**Product**
An electric muscle arm: the elbow and forearm of a research robot, moved by opposed pairs of pulling muscles, with a human-looking hand that is posed by hand.

**Who needs it, and why**
University robotics labs that teach how opposed muscles share a joint. Students must see the muscles work. The labs have a small workshop and do their own repairs.

**Motion and load**
- Elbow: 0 to 120° from straight, 90°/s; bending 5 N m rated, 7.5 N m for a few seconds; straightening 2.1 N m rated
- Forearm turn: 80° to each side, 120°/s; 0.5 N m rated, 0.76 N m for a few seconds
- Payload: 0.25 kg in the palm
- The shoulder swings the upper arm from 30° behind plumb to level in front; the elbow must hold forearm and payload throughout
- After a stop, the forearm may sink slowly but must not drop
- Fingers, thumb and wrist keep the pose they are given

**Size and mass**
- Mounting face to elbow axis: at most 190 mm
- Elbow axis to fingertips: at most 580 mm
- Forearm width: at most 160 mm
- Mass: at most 3 kg

**Fits to**
- The shoulder's fork: two flat arms, each with two M5 screws and a 5 mm dowel midway between them, all on one 80 mm circle; the screws of one arm are 40 mm apart
- The lab's controller, which stands apart: 12 V, 10 A in all

**Surroundings**
Dry rooms, lessons and demonstrations of an hour or two.

**Volume and cost**
- Five a year
- At most €4,000 each for parts and shop time

**Service**
Wearing parts can be replaced in the lab's own workshop.

The designer's answer:

**What the elbow has to pull**

The payload sits about 400 mm from the elbow, so it asks 0.25 × 9.81 × 0.4 = 1 N m. I allow 2.5 N m for the forearm itself: 3.5 N m when level. That is 70% of the 5 N m rating. The opposite case is milder. With the upper arm 30° behind plumb and the elbow straight, or level in front and bent to 120°, the forearm stands 30° off plumb and tries to bend the elbow with 3.5 × sin 30° = 1.75 N m. The hand sits a little behind the forearm's line, so I allow 2 N m. The two elbow muscles therefore needn't be equal.

**A muscle from a motor and a cord**

I want a bought gear motor: 32 mm gearhead, 12 V, 0.32 N m at 300 rpm. An ordinary winch doesn't suit it. At a 53 mm lever, 5 N m puts 94 N in the cord, and a 10 mm drum with 1 mm cord then needs 94 × 5.5 mm = 0.52 N m. The drum must be far thinner, almost as thin as the cord. But a single cord pulling on a 1.6 mm shaft, held at both ends over 29 mm, bends it with 94 × 29 / 4 = 680 N mm, or about 1,700 MPa. It would not last.

So I catch the cord at its middle and wind both halves on side by side. They leave in opposite directions, their side pulls cancel, and the shaft sees little but torque: 16 × 320 / (π × 1.6³) = 400 MPa. It is 2.5 mm spring wire, ground to a 1.6 mm waist, with R2 blends into the thick ends where the set screws bear. The price is that the cord's middle travels half the stroke, so each motor must ride on a guide rod. For teaching that is a gain: the muscle visibly climbs as the arm bends.

The lever follows from two limits. 90°/s at 300 rpm allows at most 20 shaft turns to one of the elbow; 5 N m with a tenth lost to friction needs at least 17.4. That means a lever of 47 to 53.6 mm. I take 53 mm, which gives 19.8 turns, because the cord's slant costs up to a tenth at the ends of travel. The straightening muscle has the same motor and a drum of 20 mm radius, which needs only 112 rpm. With the same gearhead it would give 0.32 × 7.46 × 0.9 = 2.15 N m in mid-range, but about 1.9 at the ends. So its gearhead has 35:1 instead of 27:1, in two stages as well and no longer, since a rear post stands close behind the motor: 0.41 N m at 230 rpm, and 0.41 × 7.46 × 0.9 = 2.75 N m. At 3.4 A it would load its winding shaft with 700 MPa, so the controller holds this motor to 2.6 A. Its shaft then bears 540 MPa, as the bending muscle's does at its peak.

**The cage, and a guide rod that bends**

The bending stroke is 53 mm × 2.09 = 111 mm, so that carriage travels half of it, 55.5 mm. It fits between a 10 mm aluminium top plate and an elbow axis 170 mm below the mounting face. Four 5 mm stainless struts, silver-soldered into clevises, carry the fixed axle. Both motors lie side by side between them, in open view.

The cord halves must lean toward the bare part of the shaft, or turns climb on each other. With the arm straight, that lean draws the near carriage rearward with about 0.4 of the cord's pull, 57 N at 7.5 N m. A 6 mm rod held only at the top would give 3 mm there. A thicker rod means larger carriages, so I steady the foot instead: an aluminium keeper on the rod's end bears on the sector's flange after 0.3 mm. Its tongue also shuts the cord groove. The cost is friction, by my estimate up to 0.6 N m.

The straightening cord runs over two idlers in the top plate and down inside a 5 mm tube, out of the hoses' reach. The drums and idlers have hoods, mostly 0.3 mm clear, since a slack 1 mm cord must not jump off.

**Turning the forearm within 160 mm**

Here 22 mm motors will do, with a drum of 17 mm radius and a 1 mm winding shaft, which give 8.1 turns. A 19:1 gearhead with 0.07 N m would give 0.07 × 8.1 × 0.9 = 0.51 N m in mid-range, but only 0.46 at the ends. I take 27:1, which also needs just two stages and is as short, or the motors would meet a side rod: 0.1 N m at 280 rpm, and 0.1 × 8.1 × 0.9² = 0.66 N m at the ends. The controller holds these motors to 1.2 A. At that peak the shaft bears 16 × 120 / (π × 1³) = 610 MPa; such spring wire yields in shear at some 800. That covers a single load; the fatigue of all four winding shafts isn't worked out yet. The cords run along the forearm, so the winding shafts must lie across it. Motor and slider together are about 102 mm long. Centred, they would be narrower overall, but the turns would then lie inside the wrist pulleys, and the cords would lead onto turns already wound. I shift each slider outward until the cord always winds on 49 to 57 mm from the middle. The two sliders point opposite ways, and the forearm is 141 mm wide over them.

They ride on the two straight 6 mm side rods. Four bent rods from a cross bar stiffen the wrist ring, where pulleys and idlers lead the cords to the drum. The drum's spindle runs in two 6801 bearings.

**Making five a year**

A mould at some €5,000 for one muscle cap would add €1,000 to each of a year's arms. Caps, sliders, side plates and guards are therefore laser-sintered PA12, which gives windows, hoods and cord channels without tooling; bush seats are reamed. Loaded pieces with bearing seats are turned or milled from 6061 aluminium, rods are bright stainless bar, and the rod brackets are brass. Driven fingers would need a dozen more actuators, and the brief doesn't ask for them. The hand is oiled beech, turned and milled, with spring-pinned joints that hold by friction and a wrist clamped by an M5 screw.

**Leads across a moving elbow**

Two 14 mm hoses carry the forearm's leads. A saddle on the cross bar holds them one on the other, so that they pass between the guide rods' feet. Their slack lies in bows by the motors. The elbow sensor's lead makes its own loop behind the joint. Everything ends in two keyed sockets in a tray on the top plate, and each motor has its own plug.

**Assembly and repair**

The muscles are built on the bench and slid onto their rods. The forearm is built round the hub, then hung in the cage by its side frames, whose nuts are turned through holes in the top plate. Keeper and post foot follow, then the hand. Each cord's eye is caught on its pin as hub, sector and spindle go together. The forearm's cords are drawn in before the cuff goes on, the elbow's at the end; a drop of epoxy then locks each one's middle in its catcher. To renew a cord, that plug is drilled out through the carriage's window.

**Check against the brief**

- Elbow travel: met; the stops lie 3° past 0 and 120°.
- Bending torque: 5.7 N m rated and 7.7 peak in mid-range. Missed near straight, where slant and keeper friction may leave 4.5 and 6.4. A longer lever would miss the speed, but the motor turns only 10 of its 30 W into work. This muscle needs a better one of the same size and current, with 0.4 N m at 300 rpm and 0.56 peak: 0.4 × 19.8 × 0.9² − 0.6 = 5.8 N m, and 8.4 at peak. If none fits, I ask the buyer whether 4.5 and 6.4 will do.
- Straightening torque: met against 2.1 N m, with 2.75 N m in mid-range and 0.41 × 7.46 × 0.9² = 2.5 N m at the ends.
- Holding arm and payload: to be tested. Against sinking there is room, 3.5 N m against at least 4.5; the other way, up to 2 N m stands against about 2.5 at rated torque. The controller must limit the motor's heat.
- Elbow speed: 91°/s at 300 rpm; to be tested under load.
- Forearm turn: travel, speed and rated torque met; the stops lie 3° past 80°, 280 rpm gives 208°/s against 120, and even the ends have 0.66 N m against 0.5. The peak there, 0.12 × 8.1 × 0.9² = 0.79 N m against 0.76, hangs on estimated losses and is to be measured. If it falls short, these motors need more current and a thicker winding shaft.
- Sinking, not dropping: missed if a plug is pulled, otherwise to be tested. There is no brake; it relies on gearing and on the controller shorting the windings. A pulled plug would leave them open, so each elbow motor needs its own relay between plug and motor, to short it when power fails. The plugs have no contact to spare, so the coils must run on the encoders' 3.3 V. Whether that supply can carry them is to be worked out, and so are the relays' place and wiring.
- Hand keeps its pose: to be tested.
- Size: met, at 170, 518 and 141 mm against 190, 580 and 160.
- Mass: I plan on 2.1 kg, and leads and hoses may bring it to about 2.4; to be weighed.
- Mount: met; the top plate has four M5 and two 5 mm dowel holes on an 80 mm circle, each pair of screws 40 mm apart with its dowel midway.
- Supply: met; all four motors at peak take 3.4 + 2.6 + 2 × 1.2 = 8.4 A, and the 3.3 V supply for sensors and relays adds at most 0.2 A, which makes 8.6 of the 10 A. In use it is less, as opposed muscles never peak together.
- Muscles in sight: met; the cage is open, and the carriages travel 55.5 and 21 mm at the elbow and 24 mm in the forearm.
- Lessons of an hour or two in dry rooms: not shown. The motors' warming under a held load must be worked out, then tested over two hours.
- Repair in the lab: to be tested. A new cord needs drilling and epoxy, and the pins that hold the cords' eyes are bonded or pressed in. From a blind hole the sector's pin could not be driven out, so its hole runs on through the plate, 2 mm wide. The bonded slide bushes are best renewed with their cap or slider.
- Cost: not costed; parts and shop time must still be priced against the €4,000. Bought motors, sintered parts and the undriven hand serve it.

Other weak spots: at 120° the rear hose is nipped lightly between post and sector and may chafe, so its bow must be led clear; the near carriage still gives about 0.45 mm at peak load by my estimate, and the bearings have only their own shields against dust.

To be done next, as the model that follows lacks the relays, the better motor and a clear way for the rear hose; these points hold up its release:

1. Fit the relays, test holding and sinking.
2. Find the better motor for bending, or get the buyer's answer. At 0.56 N m the present winding shaft would bear 700 MPa; a 1.7 mm waist brings that to 580 and still leaves 5.6 N m rated and 8 peak.
3. Lead the rear hose clear of post and sector at 120°.
4. Work out the winding shafts' fatigue, and confirm it by a cycle test.

design.py (build123d, millimetres) builds the pieces and their assembly, and ends with product, the parts list, where each made piece names the folder of its shop programs. Its other words: bodies: what moves as one, the first standing still; joins: how the copies of a body hold; joints: a tree, each at 0 in the pose drawn; couples: gears, screws, belts and cables; cables: drawn only; order: each copy with the way it comes from, and how far; show: about six seconds of the product at work; stands: false if it is held, hung or bolted down; mounted: what a wall, door or bench holds; yearly: how many are made in a year; spec: the ratings, loads, sizes and flows of such a product; drives: what moves each axis; tools: tool points with their payload. Part 1 of 4:

FILE: design.py
"""Elbow unit of a research arm that is moved by four wound-cord muscles, with a jointed wooden hand."""

import math
from bisect import bisect
from functools import cache

from build123d import *


# Pose and skeleton. The upper arm has its origin on the elbow axis, x to the rear and y to the far side.
ELBOW_Z = 236
MOUNT = 170  # mounting face above the elbow axis
BEND = 68  # elbow angle from straight, as drawn
ELBOW_TRAVEL = 120
TURN_TRAVEL = 80  # forearm turn to each side
OVERRUN = 3  # hard stops lie this far past the ranges
RING_AT = (208.5, 0, -9)  # middle of the wrist ring's back, in the forearm: X toward the hand, Y to the near side
CANT = 6  # the hand's axis dips by this angle against the side rods
SIDES = (1, -1)

# Screws, by thread diameter. All that go into metal get thread locker.
PITCH = {2: 0.4, 2.5: 0.45, 3: 0.5, 4: 0.7, 5: 0.8, 12: 1}
CLEARANCE = {2: 2.4, 2.5: 2.9, 3: 3.4, 4: 4.5, 5: 5.5}
CAP_HEAD = {2: (3.8, 1.5), 2.5: (4.5, 2), 3: (5.5, 2.5), 5: (8.5, 4)}  # ISO 4762: diameter, key
SUNK_HEAD = {3: (6.72, 2), 4: (8.96, 2.5)}  # ISO 10642: diameter, key
BUTTON_HEAD = {3: (5.7, 1.65, 2), 4: (7.6, 2.2, 2.5)}  # ISO 7380: diameter, height, key
COUNTERSINK = {3: 6.8, 4: 9}
NUT_FLATS, NUT_H, THIN_NUT_H = 8, 4.7, 2.5  # M5
LEAD_IN = 0.3
GLUE_GAP = 0.05  # on the diameter of a bonded seat

# Top plate
PLATE_T = 10
PLATE_HALF = [(-67, 13), (-63, 34), (-38, 51), (25, 51), (32, 43), (36, 14)]
PLATE_CORNER = 8
PLATE_SIDE = PLATE_HALF[2][1]
MOUNT_CENTRE, MOUNT_CIRCLE = -16, 80  # four M5 and two dowel holes, in the clear side lands on which the two arms of the shoulder's fork lie
MOUNT_DOWEL = 5  # H7
MOUNT_HOLES, DOWEL_HOLES = (
    [(MOUNT_CENTRE + MOUNT_CIRCLE / 2 * math.cos(math.radians(a)), MOUNT_CIRCLE / 2 * math.sin(math.radians(a))) for a in angles] for angles in ((60, 120, 240, 300), (90, 270)))
PLATE_OPENINGS = [[(-22, -4), (8, -13), (8, -28), (-22, -28)], [(-46, -14), (-26, -14), (-26, -27), (-46, -27)], [(-16, 23), (9, 15), (9, 28), (-16, 33)]]
OPENING_CORNER = 4
NUT_WINDOW = (12.5, 5.2, 12.5)  # width, height, depth
WRENCH_HOLE = 12  # an 8 mm socket wrench reaches each nut from above
NUT_WINDOW_CORNER, NUT_FLOOR = 1.6, 2.4
HOSE_PORTS = [(-57, 0), (-34, 0)]
PLATE_SEAT = 6  # depth of the rods' seats

# Cage
STRUT_D, STRUT_Y, STRUT_THREAD = 5, 43.5, 11
FRONT_STRUT_X, REAR_STRUT_X = -28, 17
STRUT_TOP = MOUNT - PLATE_T + NUT_FLOOR + NUT_H
STRUT_KNEES = (148, 35)  # heights of its two bends
BEND_RADIUS = 15
CLEVIS_W, CLEVIS_T, CLEVIS_TOP, CLEVIS_CHAMFER = 14, 8, 24, 1
CLEVIS_PITCH, CLEVIS_SOCKET, SOLDER_GAP = 6.8, 8, 0.1
CLEVIS_Y = STRUT_Y - CLEVIS_T / 2  # its inner face
CLEVIS_SEAT = 4  # for the axle's end
ROD_D = 6
GUIDE_X, GUIDE_Y, GUIDE_END = -55, 16, 14
POST_D, POST_X, POST_Y, POST_END = 5, 28, 9, 18
ROD_TOP = MOUNT - PLATE_T + PLATE_SEAT
ROD_TAP = {3: 8, 4: 10.5}  # thread depth in the rods' ends
POST_FOOT = (10, 28, 9)  # length, width, height
FOOT_FLOOR = 3
DRUM_HOOD, DRUM_HOOD_GAP, DRUM_HOOD_END = (8, 3.2), 0.6, -120  # the post foot reaches round the extensor's drum: width and thickness, gap, angle
ANCHOR_FOOT_H, ANCHOR_FOOT_R = 17, 5.5
ANCHOR_BEVEL = (0.7, 2.8)  # its lower edge clears the cross bar's corner
TUBE_D, TUBE_WALL, TUBE_ENDS = 5, 1, (22.5, 155)  # the extensor's cord comes down inside it, out of the hoses' reach
TUBE_BOSS_D, TUBE_SOCKET, TUBE_FLOOR, TUBE_PLAY = 7.6, 5, 1.5, 0.2  # it stands in the post foot, and in a spigot of the idler bridge
TUBE_SCREW, TUBE_SCREW_BOSS = (2, 4), (4.6, 6.2)  # a screw from the near side holds it in the foot: thread, length; its boss, across and out from the tube's axis

# Cords: braided polyethylene, 1,500 N. The working end is an eye on a steel pin, spliced over 25 mm and lock-stitched; the fixed end is a double stopper knot.
# Each cord is proved with 200 N.
CORD_D = 1
DRUM_PIN, SECTOR_PIN = (2, 6), (3, 8)  # ISO 2338, across a groove, with its middle on the floor's circle
EYE_ROOM, EYE_BLEND = 1.3, 6  # the floor is sunk so far under the pin, and rises from there on this radius
KNOT_EYELET = (1.1, 2, 3.6)  # ceramic, under the knots of the elbow's cords: bore, shank, flange
KNOT_POCKET, CORD_HOLE, CORD_FLARE = 4, 1.5, 0.6
EYELET, EYELET_FLANGE = (1.5, 3, 4.5), 1  # ceramic, where a cord leaves metal: bore, shank (as long as it is thick), flange
ADJUSTER, ADJUSTER_IN = (5, 12, 6, 4, KNOT_EYELET[1]), 6  # hollow screw that the flexor hangs from: thread, length, head across and high, bore; its depth in the plate
DEAD_TURNS = 2  # stay wound when a muscle is at its longest
SECTOR_PITCH, DRUM_PITCH, WRIST_DRUM_PITCH = 53, 20, 17  # lever radii
IDLER_D, IDLER_W, IDLER_PITCH, IDLER_HUB = 12, 4, 5.5, 5.2  # V623 grooved bearing
HOOD_GAP, HOOD_WALL, CORD_TUNNEL = 0.3, 2, 2.6  # wheels and drums run under hoods, too close for a slack cord to leave its groove
IDLER_ROOM, IDLER_SLOT = IDLER_D / 2 + HOOD_GAP, IDLER_W + 2 * HOOD_GAP
MUSCLE_Y, MUSCLE_Z = 24, 68
FLEXOR_X, EXTENSOR_X = -52, -60  # where they are anchored: on the side of the bare shaft, so that no turn climbs on the last
BRIDGE_FROM, BRIDGE_TO = Vector(-57, 29), Vector(DRUM_PITCH, 0)  # the extensor cord crosses the top plate
BRIDGE_L = (BRIDGE_TO - BRIDGE_FROM).length
BRIDGE_W, BRIDGE_END, BRIDGE_BED, BRIDGE_WEB, BRIDGE_BAY = 10, 3.5, 5.6, 3, 16
BRIDGE_HOOD = (13, 8, 1)  # over each idler: length, width, height
BRIDGE_DEPTH, WHEEL_WINDOW = 9, (15.6, 5.6)  # its ends stand on a ledge, under the idlers' pins
BRIDGE_AXLE = 6.5  # idler pins below the mounting face
BRIDGE_IDLERS = (IDLER_PITCH, BRIDGE_L - IDLER_PITCH)
BRIDGE_SCREWS = (BRIDGE_L / 2 - 16, BRIDGE_L / 2 + 16)
BRIDGE_PLAY = 0.3

# Elbow muscles. Origin on the gearhead's face, Z toward the nose, Y toward the middle of the arm.
GEAR_FACE_X = -36
GEAR_D, GEAR_L, CAN_D, CAN_L = 32, 18.5, 27.7, 41
GEAR_BOSS_D, GEAR_BOSS_H, GEAR_CIRCLE, GEAR_TAP = 16, 2, 26, 6
GEAR_CLOCK = 105  # its two screws, from the cord's line
OUT_D, OUT_L = 6, 8  # output shaft, ordered short
TAIL_SHAFT_D, TAIL_SHAFT_L = 2.3, 15
FLANGE_T = 7
CAP_PROFILE = [(16.6, 18), (15, 27), (11, 35), (6.5, 42), (0, 45)]  # radius, height
CAP_BOSS = (40, 17, 18)  # over both bushes, across, along
CAP_SCREW_SEAT = 11.5
CAP_SLIT = (1.4, 15, -2)  # width, length, offset
GUIDE_AT = (MUSCLE_Y - GUIDE_Y, GEAR_FACE_X - GUIDE_X)
BUSH_D, BUSH_L = 8, 6
# The cord is caught at the tip of the winding shaft, and winds toward the coupling, on a waist that is ground into thicker wire.
# The flats for the set screws lie in the thick ends. The waist is plain, and bears 420 MPa of shear at the flexor's rated torque, 540 at the extensor's, and 570 at the peak of either.
DRIVE = dict(d=11, start=2.5, floor=8.5, end=13, socket=OUT_D, screw=5.3, wire=2.5, shaft=1.6, waist=13, catcher=35, long=10, eye=2.8, tip=43)
WAIST_BLEND, FLAT_DEPTH = 2, 0.4
CATCHER_T, CATCHER_CORNER, CATCHER_ROUND, CATCHER_MOUTH = 5, 1.2, 1, 2.5
FLAT_L, END_PLAY = 2.4, 0.5
DOG_SCREW = (4, 2, 1)  # ISO 4028 M3: length, and its dog's diameter and length
CORE_PAST_AXIS = 0.3  # a set screw's flat core hole ends here, so that the winding shaft is backed along its flat
CAP_BORE, CAP_PILOT = 11.5, 4  # the pilot centres the cap before the shaft reaches its bush
CAP_WINDOW = (-3.6, 2.5, 12)  # its two edges and its start: the cord is threaded through it into the catcher's eye
WINDOW_CORNER = 1.5
TIP_BUSH_D, TIP_BUSH_L, TIP_PLAY = 5, 2.5, 0.1
TAIL_GRIP, TAIL_FLOOR, TAIL_WALL = 2.5, 1.8, 1.2
FORK_WALL, FORK_PLAY, FORK_END_PLAY, FORK_REACH = 2, 0.3, 1.2, 3  # play across and along the motor, and how far the prongs pass the rod's middle

# Elbow, in the forearm's coordinates
ELBOW_BEARING = (6, 15, 5)  # 696
AXLE_D, AXLE_SHOULDER, AXLE_END = 8, 27.7, CLEVIS_Y + CLEVIS_SEAT  # its shoulders stay clear of the bearings, and its ends seat in the clevises
AXLE_SHIM = (12, 0.25)  # DIN 988, on the near side: outside, thickness; it is chosen at assembly, in steps of 0.05, to suit the stack
WAVE_WASHER = dict(outer=12, inner=6.2, thick=0.15, high=0.45, waves=3)  # on the far side: it is pressed to the shim's thickness, preloads both bearings with 22 N, and may be pressed flat
SLEEVE_D, SLEEVE_COLLAR = 8.5, (WAVE_WASHER["outer"], 1.5)  # its collar backs the wave washer or the shim: diameter, length
HUB_D, HUB_HALF, HUB_BORE = 32, 24, 13
HUB_SPIGOT_D, HUB_SPIGOT_END = 18, 33.2
HUB_DRUM_D, HUB_DRUM_W, HUB_GROOVE_W = 43, 6, 1.4
HUB_PIN_ANGLE = -55
HUB_TAP, BOARD_TAP = 5.2, 3.5
SENSOR_FLAT, SENSOR_Y, SENSOR_ANGLE, SENSOR_WINDOW = 8.5, 10, -115, 10
RING_MAGNET = (12, 8, 4)
PLATE_LAYERS = (HUB_HALF, 30, 32, 35)  # on the hub, inside of the far plate, back of the sector's face, face
GROOVE_Y = MUSCLE_Y + (DRIVE["shaft"] + CORD_D) / 2  # the sector's groove lies in the plane in which the cord leaves its shaft
GROOVE_W, GROOVE_FLANGE, GROOVE_FLARE = 3.6, 2, (1.2, 0.6)  # its inner flange; depth and width of the flare on each lip
GROOVE_BAND_R = 42  # a band on the plate's inside carries that flange and the stop shelf
TONGUE_R, TONGUE_END, TONGUE_PLAY = (56, 58.3), 222, 0.3  # the keeper's tongue shuts the groove: radii at its tip, degrees from the rear, play to each side
TONGUE_BACK, TONGUE_MOUTH = (63, 197), (61.5, 67)  # radius of its back, and where that starts to taper; its top, so far ahead of the axis
TONGUE_FOOT, TONGUE_SCREW_HOLE = (8.6, 1), 4.3  # on the near guide rod's end: width, depth of its seat; ISO 273 fine
SHOE_PLAY, SHOE_END, SHOE_ROUNDS = 0.3, 207, (10, 1.5)  # the keeper's shoe over the sector's inner flange: play, degrees from the rear, radii at its upper and lower end
SECTOR_R, SECTOR_FLANGE_R, REAR_RIM_R = 63, 58.5, 21.5
INNER_RIM_R = 18  # behind the face, where the flexor's motor passes over it
SECTOR_BACK, SECTOR_CHIN = 2, -18.5  # its straight back and bottom edges
SECTOR_LOBE = [(36, SECTOR_CHIN), (47, -33), (58, -18)]
SECTOR_WINDOW = [((10, 23), 4), ((10, 56), 3.5), ((31, 46.5), 25), ((43.5, 31), 20), ((46.5, 15.5), 6)]  # corner, radius
SECTOR_EDGE, SECTOR_STEP = 1.2, 1  # the window's frame is set back from the pad that the bracket lies in
SECTOR_WEB_R = 49  # the window is smaller under the groove
SECTOR_PIN_ANGLE, SECTOR_PIN_HOLE = -20, (2.95, 9)  # reamed, for a press fit
SECTOR_PUNCH_D = 2  # the hole runs on so wide, and the pin is driven out through it
FAR_PLATE_TOP = 18
RETURN_IDLER, RETURN_HOOD_R = (64.5, -11.5), 8
RETURN_Y, RETURN_CHEEK = 46.8, 4  # the wheel's inner face, which sets its groove in line with the far pulley's; the cheek outside it
RETURN_RIB = 22  # it starts here, under the bracket
HEEL_SLEEVE_R = 20  # round the hub, it carries the straightening stop
SHELF, SHELF_Y = (-5, 12, 10), 12  # bending stop, under the near guide rod: from, to, thickness
HEEL_BLOCK, HEEL_BLOCK_Y = [(13, 0), (29.5, 0), (28.5, -8), (17, -20), (13, -20)], 7  # straightening stop, under the post foot: x, height
BRACKET_Y, BRACKET_T = 33.5, 5
BRACKET_HALF = [(-12, 13.5), (13.5, 13.5), (13.5, 8.7), (41, 8.7), (41, 14.3), (56, 14.3)]
BRACKET_END = BRACKET_HALF[-1][0]
BRACKET_SCREWS = [(8 * a, 10 * b) for a in SIDES for b in SIDES]
BRACKET_CORNER, BRACKET_EYE, BRACKET_COUNTERBORE = 1.6, 13, (5, 2.6)
RIDGE_START, RIDGE_W, RIDGE_R = 13, 9, 4
EAR_BOSS_R = 3  # half round, along one of the front ears
BRACKET_SEAT, ROD_SCREW_S = 24, 36.5
BRACKET_KNOT, BRACKET_KNOT_SLOT = (45, 10.5), 5  # the knot goes in here, and is drawn forward along a slot to its eyelet
BAR_S, BAR_W, BAR_LET_IN = (35, 49), (-3, 13.5), 1.5  # cross bar
BAR_SEAT, BAR_Y, BAR_SCREW_S, BAR_TAP = 8, 3.6, 44, 9
BAR_ROWS = (1.7, 8.9)  # inner and upper rods
BAR_SCREW_SEAT = 30
SADDLE_S, SADDLE_L, SADDLE_WALL, SADDLE_FOOT = 42, 10, 1.6, (28, 2)  # it clamps both hoses on the cross bar, one on the other, so that they pass between the guide rods' feet
SADDLE_RIB = (1, 0.8)  # it presses the braid into a groove of each conduit: width, height
SADDLE_SCREW_AT, SADDLE_EAR, SADDLE_TAP = (-3, 18), 6.4, 7.5
SADDLE_PEG_AT, SADDLE_PEG, SADDLE_PEG_HOLE = (2.5, 11), (2.7, 2, 0.6), (3, 2.5)  # two pegs locate it: diameter, length, lead-in

# Forearm rods and muscles. A muscle's origin is on its gearhead's face, Z outward, X up.
SIDE_ROD_Y = 38
ROD_KNEES = (63, 184)  # where the inner and upper rods bend
SLIDER_S = (110, 145)  # pronator, supinator
SLIDER_DROP, SLIDER_Y = 13, 22
SMALL_D, SMALL_GEAR_L, SMALL_CAN_L = 22, 18, 35
SMALL_BOSS_D, SMALL_CIRCLE, SMALL_TAP = 12, 17, 4.5
SMALL_OUT_D, SMALL_OUT_L = 4, 7.3  # ordered short
SLIDER_W, SLIDER_TOP, SLIDER_T, SLIDER_FLOOR = 23, 21.5, 48.5, 4
# All turns lie further out than the wrist pulleys, the return idler and the anchors, so that both halves of each cord lead toward the bare shaft.
SMALL_DRIVE = dict(d=9, start=2.3, floor=7.5, end=12, socket=SMALL_OUT_D, screw=5, wire=2, shaft=1, waist=23.5, catcher=39.5, long=9, eye=2.6, tip=SLIDER_T)
SMALL_BUSH_D, SLIDER_BORE = 7, 10.4
SLIDER_STAR = (2, 1)  # grooves from the tip bush to the three screws: width, depth
SLIDER_WINDOW = (-3, 7, 21)  # the cords' way: its two edges and its start

# Wrist. Origin in the middle of the ring's back, Z toward the hand, X up, Y to the far side.
RING_D, RING_T, RING_FLOOR = 92, 10, 4
LIP_D, LIP_END, RECESS_D = 90.2, 14, 84  # the cuff is stretched over the lip
RIB_H, RIB_TOP, RIB_BOSS_D, RIB_FILLET = 16.5, 16.5, 28, 4
UPPER_SEAT, INNER_SEAT, SEAT_FLOOR = (24.5, 25), (11.5, 17), -1
SEAT_BOSS_D, SEAT_BOSS_H, SEAT_SCREW = 10, 6, 4.5
TRUSS_FIT, SIDE_FIT = (6.2, 0.8), (6.1, 0.4)  # seats of the bent and of the straight rods: diameter, lead-in
SIDE_ROD_END, SIDE_SET_SCREW = 201, -12
RING_WINDOWS, RING_WINDOW_D = (-19, 15.5), 20  # the drum's grooves are reached through these
RIM_HOLE_D, RIM_HOLE_Z, RIM_HOLE_ANGLES = 2.5, 7, (35, 125)  # from the top, to each side
PULLEY_D, PULLEY_W, PULLEY_PITCH, PULLEY_GROOVE = 25, 5, 11, 2
PULLEY_BEARING = (4, 13, 5)  # 624
PULLEY_LEAN = 20  # its plane leans in toward the idler
RING_FLAT, PULLEY_ALONG, PULLEY_SHIM, PULLEY_TAP = 42.2, -7.4, 0.5, 8  # out from the axis, along the flat
CORD_PLANE = 7
IDLER_AT, IDLER_BOSS = (38.5, 9), 1  # out and along, as the pulley
RING_NOTCH = (-12, 19)
RING_ANCHOR = (-8, 38.5)
WRIST_BEARING = (12, 21, 5)  # 6801
SPACER_L, SPACER_BORE = 5, 15.5
BEARING_FLOOR = RING_FLOOR - 2 * WRIST_BEARING[2] - SPACER_L
RELIEF_D, RELIEF_FLOOR = 19, -14
WRIST_STOP_R = 35
SPINDLE_END, SPINDLE_SHOULDER_D = -13.6, 14.5
CIRCLIP_GROOVE = (11.5, 1.1)  # DIN 471 12 x 1
WRIST_DRUM_D, WRIST_DRUM, WRIST_GROOVE = 37, (4.6, 12), (1.1, 1.6)  # a groove flares from the cord's middle to its mouth
WRIST_GROOVES = (CORD_PLANE + 1, CORD_PLANE - 1)  # one for each cord, as they cross
WRIST_PIN_ANGLE = 180  # one pin holds both cords
GUARD_TOP, GUARD_RIM, GUARD_MOUTH = 9.8, 4.5, 35  # the cord guard's rim round the drum is open so far to each side of the top
GUARD_SCREW_AT, GUARD_ARM, GUARD_TAP = (30, -2.5), 5, 7.5  # out and along, as the pulley
SPIGOT_HOLE, SPIGOT_PLAY, SPIGOT_L = 10, 0.1, 15  # the stub is centred on a spigot of the spindle
STUB_SCREW_R, STUB_SCREW_ANGLES, STUB_PILOT = 12.5, (0, 105, -105), (2.1, 18)  # uneven, so that the hand fits one way only
DISC_MAGNET, MAGNET_POCKET = (6, 2.5), 6.2
STOP_PLATE_T, STOP_PLATE_R = 2, 38
BLOCK_AT, BLOCK_D, BLOCK_L = (34.5, 10.5), 20, 24
BLOCK_SCREWS, BLOCK_TAP, BLOCK_PORT, BLOCK_BORE = (30, 37.5), 8, 7, 20
BLOCK_SLOT, BLOCK_SLOT_Z = (8, 14.3), -9.5  # the leads turn back here
LINER_WALL, LINER_L = 1, 5  # a silicone sleeve lines each slot, and each hose port of the top plate
HOSE_D, NIPPLE_THREAD, NIPPLE_HEX, NIPPLE_BARB, NIPPLE_BORE = 14, 6, (14, 7), (10, 11), 7
CLAMP_D, CLAMP_W = 15.8, 9
CUFF_T = 1
CUFF_TIE = (3.6, 1.2, 120)  # a black cable tie holds it on the lip: width, thickness, and where its head lies
CUFF_ROWS = [(10, 45, 0), (14, 44.95, 0), (20, 43.6, 0.6), (26, 41.2, 1.4), (32, 37.8, 2), (38, 34.8, 2.1), (44, 32.8, 1.8), (50, 31.4, 1.3), (56, 29.8, 0.7), (63, 27.2, 0)]  # height, inner radius, depth of the creases
CUFF_CREASES, CUFF_TWIST = 7, 0.8  # their number, and degrees a millimetre

# Sensor board and connectors
BOARD = (22, 12, 1.6)
BOARD_PITCH, BOARD_HOLE, BOARD_CORNER = 16, 2.2, 1
SENSOR_BAY = BOARD[1] + 0.6
SOCKET = (8, 3, 4.3)  # JST SH, six ways
PLUG_TOP = SOCKET[2] + 1.7
KEEPER_W, KEEPER_FOOT, KEEPER_WALL, KEEPER_SLOT = 8, 2, 1.6, 5.4  # a bridge keeps each sensor's plug in
HORN_D, HORN_H, LEAD_TIE = 5, 3.2, (2.5, 1)  # a lead is tied into a slotted horn; the tie's width and thickness
SHROUD, SHROUD_PITCH, SHROUD_WALL, SHROUD_DEPTH = (5.4, 10), 2, 0.8, 7  # latching sockets with two rows of pins: height, length
SHROUD_EAR, SHROUD_PLAY, PLUG_GRIP = (1.5, 3, 1), 0.15, 3
BASE_WAYS, BASE_SOCKET_AT = 20, (24, 16)  # its back
MOTOR_WAYS, MOTOR_SOCKET_AT = 8, (19, 22)  # an elbow motor's lead is plugged in from below
SMALL_SOCKET, SMALL_SOCKET_Z, LEAD_CLIP = (3.6, 4.2, 9.2), 5.2, (11, 4)  # Hirose DF13, six ways, so far from a forearm motor's rear face; the lead's clip: distance, length
TRAY_X, TRAY, TRAY_WALL, TRAY_FLOOR, TRAY_CORNER = 22.5, (22, 62, 6.5), 1.2, 1, 2
TRAY_SCREW_AT, TRAY_EAR, LID_T, LID_PAD = (26, 35.5), 8.4, 1.2, 1.2
LEAD_D, LEAD_HOLE, CORES_D = 2.5, 5, 0.8
SENSOR_LEAD = (29, 0)  # the elbow sensor's lead goes down here
LEAD_LANES = (-4.6, -9.6, 13)  # over the top plate: wrist sensor, pronator, supinator

# Wooden hand. The palm's origin is the middle of the wrist ball, X toward the fingers, Y out of the palm, Z to the thumb.
STUB_START = WRIST_DRUM[1] + STOP_PLATE_T
STUB_PROFILE = [(22, 0), (22, 35), (27, 42), (24, 89)]  # radius, height
WRIST_BALL_Z, WRIST_BALL_R, WRIST_CUP_PLAY = 112, 23.5, 0.4
WRIST_INSERT = dict(size=5, d=10, core=7.1, lead=3, length=10, socket=3.5, pilot=(8, 12.5))
HEEL, HEEL_SPIGOT = 8, (36, 8)
WRIST_MORTISE = (9.2, 42, 30, -3)  # width, length at the mouth, length further in, where it steps
WRIST_JOINT = dict(cup=WRIST_BALL_R + WRIST_CUP_PLAY, eye=10.5, thick=8.8, dowel=12, grip=20, hole=5.1)
WRIST_SLEEVE, LOCK_WASHER = (10, 5.3, 10), (9.2, 5.1, 1.2)  # an M5 screw clamps the tongue through these: outside, bore, length
FINGER = dict(ball=7.5, body=7.9, cup=8, rim=4, eye=5, thick=4, dowel=8, grip=7, hole=2, pin_l=14)
THUMB = dict(ball=9.5, body=9.9, cup=10, rim=5, eye=5, thick=4, dowel=8, grip=7, hole=2, pin_l=18)
SLOT_PLAY, EYE_PLAY = 0.2, 0.5
DOWEL_PLAY, GLUE_ROOM = 0.15, 0.5
PIN_WALL, PIN_SLOT, PIN_SPRING = 0.2, 0.3, 0.1  # slotted spring pins, drawn this much larger than the holes that they press on
KNUCKLE_STEP = 1.2  # the shoulder behind each ball
LONG_PHALANX, SHORT_PHALANX, FINGERTIP, LITTLE_TIP, THUMB_PHALANX, THUMB_TIP = 30.5, 23, 34, 27, 28, 36
FINGER_TIP_R, LITTLE_TIP_R, THUMB_TIP_R = 6.8, 6.3, 5.5
PALM_SECTIONS = {  # (y, z) round each section, from the little finger's edge over the palm to the back
    8: [(0, -23), (9, -21), (16, -16), (21, -9), (23, 0), (21, 9), (16, 16), (9, 21), (0, 23), (-11, 20), (-20, 11), (-23, 0), (-20, -11), (-11, -20)],
    18: [(1, -31), (11, -28), (18, -20), (22, -10), (24, 2), (24, 13), (20, 23), (13, 29), (4, 31), (-10, 26), (-19, 14), (-22, 0), (-19, -15), (-11, -27)],
    30: [(1, -39), (11, -35), (17, -24), (19, -11), (22, 3), (26, 16), (25, 29), (18, 37), (8, 39), (-8, 31), (-17, 17), (-19, 0), (-17, -18), (-10, -33)],
    43: [(1, -44), (10, -40), (15, -28), (14, -12), (16, 5), (25, 19), (28, 33), (23, 42), (13, 44), (-5, 35), (-15, 20), (-17, 0), (-15, -21), (-9, -38)],
    55: [(0, -46), (9, -42), (12, -30), (11, -12), (11, 8), (19, 22), (28, 34), (26, 44), (16, 47), (-2, 38), (-13, 23), (-15, 0), (-13, -23), (-8, -40)],
    64: [(0, -47), (8, -43), (11, -30), (9, -12), (9, 9), (15, 23), (27, 34), (26, 44), (16, 47), (-1, 39), (-12, 25), (-14, 0), (-12, -24), (-8, -43)],
    86: [(0, -47), (7, -44), (10, -31), (9, -12), (8, 8), (9, 20), (9, 29), (7, 35), (0, 38), (-7, 35), (-11, 24), (-12, 0), (-11, -25), (-7, -43)],
    104: [(0, -47), (7, -44), (10, -30), (10, -12), (10, 8), (10, 20), (9, 29), (7, 35), (0, 38), (-7, 35), (-10, 24), (-10, 0), (-10, -25), (-7, -44)],
}
PALM_STEP = 4  # between the lofted sections
KNUCKLE_X, KNUCKLE_SLANT = 99.5, 4.5  # the face that the fingers stand on
FINGERS = {  # height on the palm, splay, lengths of the two inner segments
    "index": (26, 1, LONG_PHALANX, SHORT_PHALANX),
    "middle": (6.5, 3.5, LONG_PHALANX, LONG_PHALANX),
    "ring": (-14.5, 4, LONG_PHALANX, SHORT_PHALANX),
    "little": (-37.5, 8, SHORT_PHALANX, SHORT_PHALANX),
}
THUMB_AT, THUMB_SPLAY, THUMB_POSE, THUMB_BACK = (70.5, 20, 38), 4, 12, -6
FINGER_TRAVEL, WRIST_TRAVEL = (-42, 85), 30
PALM_POINT = (80, 8.5, 0)  # carries the payload


BOTTOM = (Align.CENTER, Align.CENTER, Align.MIN)
TOP = (Align.CENTER, Align.CENTER, Align.MAX)
X, Y, Z = Vector(1, 0, 0), Vector(0, 1, 0), Vector(0, 0, 1)


def frame(at=(0, 0, 0), z=Z, x=None):
    """The place at a point whose Z axis runs along z."""
    return Location(Plane(at, x_dir=x, z_dir=z))


def polar(radius, degrees):
    return radius * math.cos(math.radians(degrees)), radius * math.sin(math.radians(degrees))


def raised(places, z):
    return [place * Pos(0, 0, z) for place in places]


def both_sides(half):
    """An outline from its half, mirrored about X."""
    return half + [(x, -y) for x, y in reversed(half)]


def bore(d, depth):
    """A hole down the -Z of each current place."""
    Cylinder(d / 2, depth, align=TOP, mode=Mode.SUBTRACT)


def seat(d, depth):
    """A hole with a lead-in."""
    bore(d, depth)
    Cone(d / 2, d / 2 + LEAD_IN, LEAD_IN, align=TOP, mode=Mode.SUBTRACT)


def core_depth(d, depth):
    return depth + 2 * PITCH[d]


def tapped(d, depth):
    """A blind thread, with its core hole running on."""
    bore(d, depth)
    bore(d - PITCH[d], core_depth(d, depth))


def countersunk(d, depth):
    bore(CLEARANCE[d], depth)
    Cone(CLEARANCE[d] / 2, COUNTERSINK[d] / 2, (COUNTERSINK[d] - CLEARANCE[d]) / 2, align=TOP, mode=Mode.SUBTRACT)


def flared(depth):
    """A cord's hole, with a wide mouth."""
    bore(CORD_HOLE, depth)
    Cone(CORD_HOLE / 2, CORD_HOLE / 2 + CORD_FLARE, 3 * CORD_FLARE, align=TOP, mode=Mode.SUBTRACT)


def groove_floor(radius, pin, degrees):
    """The floor of a cord's groove. Under the anchor pin it is flat, so that the cord's eye goes round the pin and meets no edge."""
    flat = radius - pin[0] / 2 - EYE_ROOM
    with BuildSketch(mode=Mode.PRIVATE) as floor:
        Circle(radius)
        with Locations((flat, 0)):
            Rectangle(radius, 2 * radius, align=(Align.MIN, Align.CENTER), mode=Mode.SUBTRACT)
        fillet(floor.vertices(), EYE_BLEND)
    return Rot(0, 0, degrees) * floor.sketch


def sink_floor(radius, pin, degrees, z, wide):
    """Deepens a drum's groove, at that height, under its anchor pin."""
    with BuildSketch(Plane.XY.offset(z), mode=Mode.PRIVATE) as sunk:
        Circle(radius)
        add(groove_floor(radius, pin, degrees), mode=Mode.SUBTRACT)
    extrude(sunk.sketch, amount=wide / 2, both=True, mode=Mode.SUBTRACT)


def horn(top):
    """On a face at that height: a post, in whose open side a cable tie presses the lead that runs along Z."""
    with Locations((0, (HORN_D - LEAD_D) / 2, top)):
        Cylinder(HORN_D / 2, HORN_H, align=BOTTOM)
    with Locations((0, 0, top + HORN_H)):
        bore(LEAD_D, top + HORN_H)
        Box(LEAD_D, 2 * HORN_D, top + HORN_H, align=(Align.CENTER, Align.MAX, Align.MAX), mode=Mode.SUBTRACT)


def shroud_width(ways):
    return SHROUD_PITCH * (ways / 2 + 2)


def key_socket(key, depth):
    """A hexagon socket down from each current place."""
    with BuildSketch(mode=Mode.PRIVATE) as hexagon:
        RegularPolygon(key / 2, 6, major_radius=False)
    add(Solid.extrude(hexagon.face(), (0, 0, -depth)), mode=Mode.SUBTRACT)


def profile(points):
    """A half section (radius, height), to be revolved about Z."""
    with BuildSketch(Plane.XZ, mode=Mode.PRIVATE) as half:
        Polygon(*points, align=None)
    return half.sketch


def side_plane(y):
    """The forearm's side view at Y = y. Its normal points to the far side."""
    return Plane.XZ.offset(-y)


def seen_from_forearm(bend, points):
    """Points (x, z) of the upper arm, in the forearm's side view at that bend of the elbow."""
    c, s = polar(1, bend - 90)
    return [(z * s - x * c, x * s + z * c) for x, z in points]


def corner(sketch, point):
    return sketch.vertices().sort_by_distance(point)[0]


# Places that several pieces share
RING_IN_FOREARM = Pos(RING_AT) * Rot(0, CANT, 0) * frame(z=X, x=Z)
ROD_WAY = Vector(math.sin(math.radians(CANT)), 0, math.cos(math.radians(CANT)))  # the forearm's rods, as the ring sees them
BRIDGE_IN_PLATE = frame(BRIDGE_FROM, x=BRIDGE_TO - BRIDGE_FROM)
BRIDGE_PINS = [frame((x, BRIDGE_W / 2, -BRIDGE_AXLE), Y) for x in BRIDGE_IDLERS]
STRUT_HOLES = [(x, side * STRUT_Y) for x in (FRONT_STRUT_X, REAR_STRUT_X) for side in SIDES]
CLEVIS_SOCKETS = [frame((side * CLEVIS_PITCH / 2, CLEVIS_TOP, CLEVIS_T / 2), Y) for side in SIDES]
GUIDE_SEATS = [(GUIDE_X, -side * GUIDE_Y) for side in SIDES]
POST_SEATS = [(POST_X, -side * POST_Y) for side in SIDES]
TRAY_SCREWS, BASE_SOCKETS, MOTOR_SOCKETS = ([(x, -side * y) for side in SIDES] for x, y in (TRAY_SCREW_AT, BASE_SOCKET_AT, MOTOR_SOCKET_AT))
FLEXOR_KNOT = (FLEXOR_X, -MUSCLE_Y)
BOARD_SCREWS = [(side * BOARD_PITCH / 2, 0) for side in SIDES]
GEAR_SCREWS = [polar(GEAR_CIRCLE / 2, GEAR_CLOCK + a) for a in (0, 180)]
SMALL_SCREWS = [polar(SMALL_CIRCLE / 2, a) for a in (60, 180, 300)]
CAP_BUSH_SEATS = [frame((side * CAP_BOSS[0] / 2, *GUIDE_AT), side * X) for side in SIDES]
SLIDER_BUSH_SEATS = [frame((SLIDER_DROP, side * SLIDER_W / 2, SIDE_ROD_Y - SLIDER_Y), side * Y) for side in SIDES]
BAR_SEATS = [(side * BAR_Y, w) for w in BAR_ROWS for side in SIDES]
SADDLE_SCREWS, SADDLE_PEGS = ([(x, side * y) for side in SIDES] for x, y in (SADDLE_SCREW_AT, SADDLE_PEG_AT))
SADDLE_IN_BAR = frame((0, BAR_W[1], SADDLE_S - BAR_S[1]), Y, Z)
RING_SEATS = [frame((x, -side * y, SEAT_FLOOR), ROD_WAY) for x, y in (INNER_SEAT, UPPER_SEAT) for side in SIDES]
SIDE_SEATS = [RING_IN_FOREARM.inverse() * frame((SIDE_ROD_END, side * SIDE_ROD_Y, 0), X) for side in SIDES]
HUB_IN_FOREARM = frame(z=-Y, x=X)
HUB_SENSOR = Rot(0, 0, SENSOR_ANGLE) * frame((SENSOR_FLAT, 0, -SENSOR_Y), X, Y)
RING_SENSOR = frame((0, 0, -RIB_H), -Z, Y)


def on_flat(side, out, along, z):
    """A point of the ring, measured from its axis across and along the leaning flat of one side."""
    lean = math.radians(PULLEY_LEAN)
    return Vector(out * math.sin(lean) + along * math.cos(lean), -side * (out * math.cos(lean) - along * math.sin(lean)), z)


def flat_frame(side, out, along, z):
    return frame(on_flat(side, out, along, z), on_flat(side, 1, 0, 0), Z)


PULLEY_SEATS = [flat_frame(side, RING_FLAT, PULLEY_ALONG, CORD_PLANE - PULLEY_PITCH) for side in SIDES]
IDLER_SEATS = [on_flat(side, *IDLER_AT, RING_FLOOR + IDLER_BOSS) for side in SIDES]
GUARD_SCREWS = [on_flat(side, *GUARD_SCREW_AT, RING_FLOOR) for side in SIDES]
STUB_SCREWS = [polar(STUB_SCREW_R, angle) for angle in STUB_SCREW_ANGLES]
SIDE_SET_SCREWS = [frame((0, -side * SIDE_ROD_Y, SIDE_SET_SCREW), -X) for side in SIDES]
SIDE_ROD_HEIGHT = SIDE_SEATS[0].position.X + (SIDE_SET_SCREW - SIDE_SEATS[0].position.Z) * math.tan(math.radians(CANT))
SPACER_SCREW = frame((-RIB_BOSS_D / 2, 0, BEARING_FLOOR + WRIST_BEARING[2] + SPACER_L / 2), -X)
RIM_HOLES = [frame((*polar(RING_D / 2, side * angle), RIM_HOLE_Z), polar(1, side * angle)) for angle in RIM_HOLE_ANGLES for side in SIDES]


# The cage

MOTOR_EAR_SEAT = SHROUD_EAR[2] + 0.1


def make_top_plate():
    wide, high, deep = NUT_WINDOW
    with BuildPart() as plate:
        with BuildSketch() as plan:
            Polygon(*both_sides(PLATE_HALF)[::-1], align=None)
            fillet(plan.vertices(), PLATE_CORNER)
        extrude(amount=-PLATE_T)
        with BuildSketch() as openings:
            for opening in PLATE_OPENINGS:
                Polygon(*opening, align=None)
            fillet(openings.vertices(), OPENING_CORNER)
        extrude(amount=PLATE_T, both=True, mode=Mode.SUBTRACT)
        with BuildSketch(Plane(BRIDGE_IN_PLATE)):  # bed of the idler bridge
            with Locations((BRIDGE_L / 2, 0)):
                SlotOverall(BRIDGE_L + 2 * (BRIDGE_END + BRIDGE_PLAY), BRIDGE_W + 2 * BRIDGE_PLAY)
        extrude(amount=-BRIDGE_BED, mode=Mode.SUBTRACT)
        with BuildSketch(Plane(BRIDGE_IN_PLATE)):
            with Locations(*[(x, 0) for x in bridge_bays()]):
                SlotOverall(BRIDGE_BAY + BRIDGE_END + 2 * BRIDGE_PLAY, BRIDGE_W + 2 * BRIDGE_PLAY)
        extrude(amount=-BRIDGE_DEPTH, mode=Mode.SUBTRACT)
        with BuildSketch(Plane(BRIDGE_IN_PLATE)):
            with Locations(*[(x, 0) for x in BRIDGE_IDLERS]):
                SlotOverall(*WHEEL_WINDOW)
            with Locations((BRIDGE_L, 0)):  # for the spigot that holds the cord tube
                Circle(TUBE_BOSS_D / 2 + BRIDGE_PLAY)
        extrude(amount=-PLATE_T, mode=Mode.SUBTRACT)
        for side in SIDES:  # windows for the struts' nuts
            with BuildSketch(side_plane(side * PLATE_SIDE)):
                with Locations(*[(x, NUT_FLOOR + high / 2 - PLATE_T) for x in (FRONT_STRUT_X, REAR_STRUT_X)]):
                    RectangleRounded(wide, high, NUT_WINDOW_CORNER)
            extrude(amount=side * deep, mode=Mode.SUBTRACT)
        with Locations(*[frame((x, y, -PLATE_T), -Z) for x, y in STRUT_HOLES]):
            bore(CLEARANCE[STRUT_D], NUT_FLOOR + high / 2)
        with Locations(*STRUT_HOLES):
            bore(WRENCH_HOLE, PLATE_T - NUT_FLOOR)
        for seats, rod, screw in ((GUIDE_SEATS, ROD_D, 4), (POST_SEATS, POST_D, 3)):
            with Locations(*[frame((x, y, -PLATE_T), -Z) for x, y in seats]):
                seat(rod, PLATE_SEAT)
            with Locations(*seats):
                countersunk(screw, PLATE_T)
        for places, d in ((MOUNT_HOLES, 5), (HOSE_PORTS, 12), ([FLEXOR_KNOT], ADJUSTER[0]), (TRAY_SCREWS, 3), ([BRIDGE_IN_PLATE * Pos(x, 0) for x in BRIDGE_SCREWS], 3)):  # tapped through
            with Locations(*places):
                bore(d, PLATE_T)
        with Locations(*DOWEL_HOLES):
            seat(MOUNT_DOWEL, PLATE_T)
        with Locations(SENSOR_LEAD):
            bore(LEAD_HOLE, PLATE_T)
        for ears, depth in ((SHROUD_EAR[0], MOTOR_EAR_SEAT), (0, PLATE_T)):  # the motors' sockets hang on their ears, under the tray
            with BuildSketch():
                with Locations(*MOTOR_SOCKETS):
                    RectangleRounded(SHROUD[0] + 2 * SHROUD_PLAY, shroud_width(MOTOR_WAYS) + 2 * (ears + 2 * SHROUD_PLAY), NUT_WINDOW_CORNER)
            extrude(amount=-depth, mode=Mode.SUBTRACT)
    return plate.part


def bridge_bays():
    middle = (BRIDGE_BAY - BRIDGE_END) / 2
    return middle, BRIDGE_L - middle


def bridge_hoods(play=0):
    long, wide, _ = BRIDGE_HOOD
    with BuildSketch(mode=Mode.PRIVATE) as hoods:
        with Locations(*[(x, 0) for x in BRIDGE_IDLERS]):
            RectangleRounded(long + 2 * play, wide + 2 * play, 2 + play)
    return hoods.sketch


TUBE_SPIGOT = frame((BRIDGE_L, 0, TUBE_ENDS[1] - TUBE_SOCKET - MOUNT), -Z)
WHEEL_ENTRIES = (-Z, (-X - Z).normalized())


def make_idler_bridge():
    with BuildPart() as bridge:
        with BuildSketch():
            with Locations((BRIDGE_L / 2, 0)):
                SlotOverall(BRIDGE_L + 2 * BRIDGE_END, BRIDGE_W)
        extrude(amount=-BRIDGE_BED)
        with BuildSketch():
            with Locations(*[(x, 0) for x in bridge_bays()]):
                SlotOverall(BRIDGE_BAY + BRIDGE_END, BRIDGE_W)
        extrude(amount=-BRIDGE_DEPTH)
        extrude(bridge_hoods(), amount=BRIDGE_HOOD[2])
        with Locations(TUBE_SPIGOT):
            Cylinder(TUBE_BOSS_D / 2, -TUBE_SPIGOT.position.Z - BRIDGE_BED, align=TOP)
            seat(TUBE_D + TUBE_PLAY, TUBE_SOCKET + LEAD_IN)
            bore(CORD_TUNNEL, -TUBE_SPIGOT.position.Z - BRIDGE_AXLE)
        with Locations((BRIDGE_L / 2, 0, 0)):  # the cord's channel, and its way under the hoods
            Box(BRIDGE_L - 2 * IDLER_PITCH - BRIDGE_HOOD[0], BRIDGE_W - 2, BRIDGE_BED - BRIDGE_WEB, align=TOP, mode=Mode.SUBTRACT)
        with Locations((BRIDGE_L / 2, 0, IDLER_ROOM - BRIDGE_AXLE)):
            Box(BRIDGE_L - 2 * IDLER_PITCH, IDLER_SLOT, IDLER_ROOM - BRIDGE_AXLE + BRIDGE_BED - BRIDGE_WEB, align=TOP, mode=Mode.SUBTRACT)
        with BuildSketch(Plane.XZ):  # the wheels go in from below, the rear one aslant past the spigot
            for x, entry in zip(BRIDGE_IDLERS, WHEEL_ENTRIES):
                SlotCenterPoint((x + IDLER_ROOM * entry.X, IDLER_ROOM * entry.Z - BRIDGE_AXLE), (x, -BRIDGE_AXLE), 2 * IDLER_ROOM)
        extrude(amount=IDLER_SLOT / 2, both=True, mode=Mode.SUBTRACT)
        for side in SIDES:  # bosses for the inner rings
            with Locations(*[frame((x, side * IDLER_SLOT / 2, -BRIDGE_AXLE), -side * Y) for x in BRIDGE_IDLERS]):
                Cylinder(IDLER_HUB / 2 - 0.2, HOOD_GAP - 0.1, align=BOTTOM)
        with Locations(*BRIDGE_PINS):  # the top plate shuts the pins in
            bore(3.2, BRIDGE_W)
        with Locations(*[(x, 0, BRIDGE_WEB - BRIDGE_BED) for x in BRIDGE_SCREWS]):
            countersunk(3, BRIDGE_WEB)
    return bridge.part


TRAY_FRONT, TRAY_BAY_END = TRAY_X - TRAY[0] / 2, BASE_SOCKET_AT[0] - TRAY_WALL - SHROUD_PLAY
LANE_Z = TRAY_FLOOR + 2


def tray_outline():
    with BuildSketch(mode=Mode.PRIVATE) as outline:
        with Locations((TRAY_X, 0)):
            RectangleRounded(TRAY[0], TRAY[1], TRAY_CORNER)
        with Locations((TRAY_SCREW_AT[0], 0)):
            SlotCenterToCenter(2 * TRAY_SCREW_AT[1], TRAY_EAR, rotation=90)
    return outline.sketch


def make_connector_tray():
    """In the top plate's coordinates. The harness is laid in from above: its two base sockets open to the rear, and the hoses' leads in notches of the front wall."""
    long, wide, high = TRAY
    across = shroud_width(BASE_WAYS) + 2 * SHROUD_PLAY
    with BuildPart() as tray:
        extrude(tray_outline(), amount=high)
        with BuildSketch(Plane.XY.offset(TRAY_FLOOR)):
            with Locations((TRAY_FRONT + TRAY_WALL, 0)):
                RectangleRounded(TRAY_BAY_END - TRAY_FRONT - TRAY_WALL, wide - 2 * TRAY_WALL, TRAY_CORNER - TRAY_WALL, align=(Align.MIN, Align.CENTER))
            with Locations(*[(x + SHROUD[1] / 2, y) for x, y in BASE_SOCKETS]):
                Rectangle(SHROUD[1] + 4 * TRAY_WALL, across)
            with Locations(*[(x + SHROUD_EAR[2] / 2, y) for x, y in BASE_SOCKETS]):  # slots for their ears
                Rectangle(SHROUD_EAR[2] + 2 * SHROUD_PLAY, across + 2 * SHROUD_EAR[0])
            SlotCenterPoint((TRAY_BAY_END + 2, 0), SENSOR_LEAD, LEAD_D)
        extrude(amount=high, mode=Mode.SUBTRACT)
        with BuildSketch():  # for the cores of the motors' sockets
            with Locations(*MOTOR_SOCKETS):
                Rectangle(SHROUD[0] - 2 * SHROUD_WALL, shroud_width(MOTOR_WAYS) - 2 * SHROUD_WALL)
        extrude(amount=TRAY_FLOOR, mode=Mode.SUBTRACT)
        extrude(BRIDGE_IN_PLATE * bridge_hoods(BRIDGE_PLAY), amount=BRIDGE_HOOD[2] + BRIDGE_PLAY, mode=Mode.SUBTRACT)
        with BuildSketch(Plane.YZ.offset(TRAY_FRONT)):
            for y in LEAD_LANES:
                SlotCenterPoint((y, high), (y, LANE_Z), LEAD_D)
        extrude(amount=TRAY_WALL, mode=Mode.SUBTRACT)
        with Locations(*[(x, y, high) for x, y in TRAY_SCREWS]):
            bore(TRAY_EAR + 0.4, LID_PAD)
            bore(CLEARANCE[3], high)
        with Locations((*SENSOR_LEAD, TRAY_FLOOR)):  # a sleeve through the plate
            Cylinder(LEAD_HOLE / 2 - 0.2, TRAY_FLOOR + PLATE_T + 1, align=TOP)
            bore(LEAD_D, TRAY_FLOOR + PLATE_T + 1)
    return tray.part


def make_tray_lid():
    """Origin on its underside. It shuts the sockets in, and its three tongues grip the leads in their notches."""
    with BuildPart() as lid:
        extrude(tray_outline(), amount=LID_T)
        with Locations(*TRAY_SCREWS):
            Cylinder(TRAY_EAR / 2, LID_PAD, align=TOP)
        with Locations(*[(TRAY_FRONT, y, 0) for y in LEAD_LANES]):
            Box(2 * TRAY_WALL, LEAD_D - 0.4, TRAY[2] - LANE_Z - LEAD_D / 2 + 0.2, align=(Align.MIN, Align.CENTER, Align.MAX))
        with Locations(*[(x, y, LID_T) for x, y in TRAY_SCREWS]):
            countersunk(3, LID_T + LID_PAD)
    return lid.part


def strut_joggle(top_x):
    """Lead, run, offset and tail of the strut that hangs at top_x."""
    return STRUT_TOP - STRUT_KNEES[0], STRUT_KNEES[0] - STRUT_KNEES[1], abs(top_x) - CLEVIS_PITCH / 2, STRUT_KNEES[1] - (CLEVIS_TOP - CLEVIS_SOCKET)


def truss_ends(row):
    """Start and end of the near inner (0) or upper (1) rod, in the forearm."""
    return Vector(BAR_S[1] - BAR_SEAT, BAR_Y, BAR_ROWS[row]), (RING_IN_FOREARM * RING_SEATS[2 * row]).position


def truss_joggle(row):
    start, end = truss_ends(row)
    return ROD_KNEES[0] - start.X, ROD_KNEES[1] - ROD_KNEES[0], math.hypot(end.Y - start.Y, end.Z - start.Z), end.X - ROD_KNEES[1]


def joggled_rod(d, lead, run, offset, tail, taps=()):
    """A rod along Z whose two bends set its ends apart along X."""
    length = lead + run + tail
    with BuildPart() as rod:
        with BuildLine(Plane.XZ) as path:
            FilletPolyline((0, 0), (0, lead), (offset, lead + run), (offset, length), radius=BEND_RADIUS)
        with BuildSketch():
            Circle(d / 2)
        sweep(path=path.line)
        chamfer(rod.faces().filter_by(GeomType.PLANE).edges(), LEAD_IN)
        for end, thread in zip((frame(z=-Z), Pos(offset, 0, length)), taps):
            with Locations(end):
                tapped(thread, ROD_TAP[thread])
    return rod.part

def make_front_strut():
    return joggled_rod(STRUT_D, *strut_joggle(FRONT_STRUT_X))


def make_rear_strut():
    return joggled_rod(STRUT_D, *strut_joggle(REAR_STRUT_X))


def make_clevis():
    """Origin on the elbow axis, on its inner face; Z outward, Y up."""
    with BuildPart() as clevis:
        with BuildSketch():
            Circle(CLEVIS_W / 2)
            Rectangle(CLEVIS_W, CLEVIS_TOP, align=(Align.CENTER, Align.MIN))
        extrude(amount=CLEVIS_T)
        chamfer(clevis.edges().group_by(Axis.Y)[-1].sort_by(Axis.Z)[-1], CLEVIS_CHAMFER)
        with Locations(*CLEVIS_SOCKETS):
            bore(STRUT_D + SOLDER_GAP, CLEVIS_SOCKET)
        with Locations(frame(z=-Z)):
            seat(ELBOW_BEARING[0], CLEVIS_SEAT)
        with Locations((0, 0, CLEVIS_T)):
            countersunk(4, CLEVIS_T)
    return clevis.part


def tapped_rod(d, length, thread):
    with BuildPart() as rod:
        Cylinder(d / 2, length, align=BOTTOM)
        chamfer(rod.edges().filter_by(GeomType.CIRCLE), LEAD_IN)
        with Locations(frame(z=-Z), (0, 0, length)):
            tapped(thread, ROD_TAP[thread])
    return rod.part


def make_guide_rod():
    return tapped_rod(ROD_D, ROD_TOP - GUIDE_END, 4)


def make_rear_post():
    return tapped_rod(POST_D, ROD_TOP - POST_END, 3)


def make_cord_tube():
    return make_ring(TUBE_D, TUBE_D - 2 * TUBE_WALL, TUBE_ENDS[1] - TUBE_ENDS[0])


FOOT_HORN = Rot(0, 0, 90)  # open to the rear
TUBE_SCREW_SEAT = frame((DRUM_PITCH - POST_X, -TUBE_SCREW_BOSS[1], TUBE_ENDS[0] + TUBE_SOCKET / 2 + FOOT_FLOOR - POST_END), -Y)


def make_post_foot():
    """Origin on its underside, between the posts. Its hood keeps the extensor's cord on the hub's drum, and its nose carries the cord tube."""
    long, wide, high = POST_FOOT
    axis, inner = (-POST_X, FOOT_FLOOR - POST_END), HUB_DRUM_D / 2 + DRUM_HOOD_GAP
    outer = inner + DRUM_HOOD[1]
    with BuildPart() as foot:
        with BuildSketch():
            SlotOverall(wide, long, rotation=90)
        extrude(amount=high)
        fillet(foot.edges().group_by(Axis.Z)[-1], 2)
        with BuildSketch(Plane.XZ):
            with Locations(axis):
                Circle(outer)
                Circle(inner, mode=Mode.SUBTRACT)
                Polygon((0, 0), *[polar(2 * outer, k * DRUM_HOOD_END / 2) for k in (2, 1, 0)], align=None, mode=Mode.INTERSECT)
                Polygon((inner, 0), (outer, 0), (outer + HOOD_WALL, -axis[1]), (outer + HOOD_WALL, FOOT_FLOOR - axis[1]), (inner, FOOT_FLOOR - axis[1]), align=None)
        extrude(amount=DRUM_HOOD[0] / 2, both=True)
        with Locations((DRUM_PITCH - POST_X, 0, axis[1] + TUBE_ENDS[0] - TUBE_FLOOR)):
            Cylinder(TUBE_BOSS_D / 2, TUBE_FLOOR + TUBE_SOCKET, align=BOTTOM)
            Box(POST_X - DRUM_PITCH, TUBE_BOSS_D, high - axis[1] - TUBE_ENDS[0] + TUBE_FLOOR, align=(Align.MIN, Align.CENTER, Align.MIN))
        with Locations(TUBE_SCREW_SEAT):
            Cylinder(TUBE_SCREW_BOSS[0] / 2, TUBE_SCREW_BOSS[1], align=TOP)
            bore(TUBE_SCREW[0] - PITCH[TUBE_SCREW[0]], TUBE_SCREW_BOSS[1])  # sintered at the core size, and then tapped
        with Locations((DRUM_PITCH - POST_X, 0, axis[1] + TUBE_ENDS[0] + TUBE_SOCKET)):
            seat(TUBE_D + TUBE_PLAY, TUBE_SOCKET)
            bore(CORD_TUNNEL, TUBE_SOCKET + TUBE_FLOOR)
        with Locations(*[(0, side * POST_Y, high) for side in SIDES]):
            bore(POST_D + 0.2, high - FOOT_FLOOR)
        with Locations(*[frame((0, side * POST_Y, 0), -Z) for side in SIDES]):
            countersunk(3, FOOT_FLOOR)
        with Locations(Pos(SENSOR_LEAD[0] - POST_X, 0) * FOOT_HORN):
            horn(high)
    return foot.part


ANCHOR_EYE, ANCHOR_POCKET = (EXTENSOR_X - GUIDE_X, MUSCLE_Y - GUIDE_Y - 1), 8


def make_anchor_foot():
    """Origin on its underside, under the far guide rod."""
    with BuildPart() as foot:
        with BuildSketch():
            SlotCenterPoint((ANCHOR_EYE[0] / 2, ANCHOR_EYE[1] / 2), ANCHOR_EYE, 2 * ANCHOR_FOOT_R)
        extrude(amount=ANCHOR_FOOT_H)
        fillet(foot.edges().group_by(Axis.Z)[-1], 1.5)
        sole = foot.faces().sort_by(Axis.Z)[0]
        chamfer(sole.edges(), *ANCHOR_BEVEL, reference=sole)
        with Locations((0, 0, ANCHOR_FOOT_H)):
            bore(ROD_D + 0.2, ANCHOR_FOOT_H - FOOT_FLOOR)
        with Locations(frame(z=-Z)):
            countersunk(4, FOOT_FLOOR)
        with Locations(frame(ANCHOR_EYE, -Z)):
            bore(KNOT_POCKET, ANCHOR_POCKET)
            bore(KNOT_EYELET[1] + 0.1, ANCHOR_POCKET + KNOT_EYELET[1] + LEAD_IN)
        with Locations((*ANCHOR_EYE, ANCHOR_FOOT_H)):
            flared(ANCHOR_FOOT_H)
    return foot.part


def make_groove_keeper():
    """In the upper arm's coordinates. Its foot closes the near guide rod; its tongue runs between the sector's flanges, over the flexor's cord, so that a slack cord stays in the groove.
    A taut cord draws the rod toward the sector: the shoe beside the tongue then bears on the inner flange, and steadies the rod's end."""
    (inner, outer), (back, back_end), (mouth, front), (wide, deep) = TONGUE_R, TONGUE_BACK, TONGUE_MOUTH, TONGUE_FOOT
    low, top, thick, sole = GUIDE_END - FOOT_FLOOR, GUIDE_END + deep, GROOVE_W - 2 * TONGUE_PLAY, SECTOR_FLANGE_R + SHOE_PLAY
    root = 180 + OVERRUN  # from here up it leans away from the cord
    with BuildPart() as keeper:
        with BuildSketch(Plane.XY.offset(low)):
            with Locations(GUIDE_SEATS[0]):
                Circle(wide / 2)
                Rectangle(front + GUIDE_X, wide, align=(Align.MAX, Align.CENTER))
        extrude(amount=top - low)
        with BuildSketch(side_plane(-GROOVE_Y)) as tongue_side:
            with BuildLine():
                Polyline(polar(back, root), (-front, low), (-front, top), (-mouth, top), polar(inner, root))
                RadiusArc(polar(inner, root), polar(inner, TONGUE_END), -inner)
                Line(polar(inner, TONGUE_END), polar(outer, TONGUE_END))
                ThreePointArc(polar(outer, TONGUE_END), polar((outer + back) / 2, (TONGUE_END + back_end) / 2), polar(back, back_end))
                RadiusArc(polar(back, back_end), polar(back, root), back)
            make_face()
        extrude(amount=thick / 2, both=True)
        with BuildSketch(side_plane(-GROOVE_Y)) as shoe:
            add(tongue_side.sketch_local)
            Circle(sole, mode=Mode.SUBTRACT)
            Polygon((0, 0), polar(2 * back, 150), polar(2 * back, SHOE_END), align=None, mode=Mode.INTERSECT)
            for degrees, radius in zip((180, SHOE_END), SHOE_ROUNDS):
                fillet(corner(shoe, polar(sole, degrees)), radius)
        extrude(amount=GROOVE_Y - GUIDE_Y - wide / 2, dir=Y)
        with Locations((*GUIDE_SEATS[0], top)):
            seat(ROD_D + 0.2, deep)
            bore(TONGUE_SCREW_HOLE, top - low)
    return keeper.part


# The muscles


def make_motor_flange():
    with BuildPart() as flange:
        Cylinder(GEAR_D / 2, FLANGE_T, align=BOTTOM)
        chamfer(flange.edges().filter_by(GeomType.CIRCLE), LEAD_IN)
        with Locations(frame(z=-Z), (0, 0, FLANGE_T)):  # centres on the gearhead's boss and on the cap
            seat(GEAR_BOSS_D, FLANGE_T)
        with Locations(*[(x, y, FLANGE_T) for x, y in GEAR_SCREWS]):
            bore(CLEARANCE[3], FLANGE_T)
    return flange.part
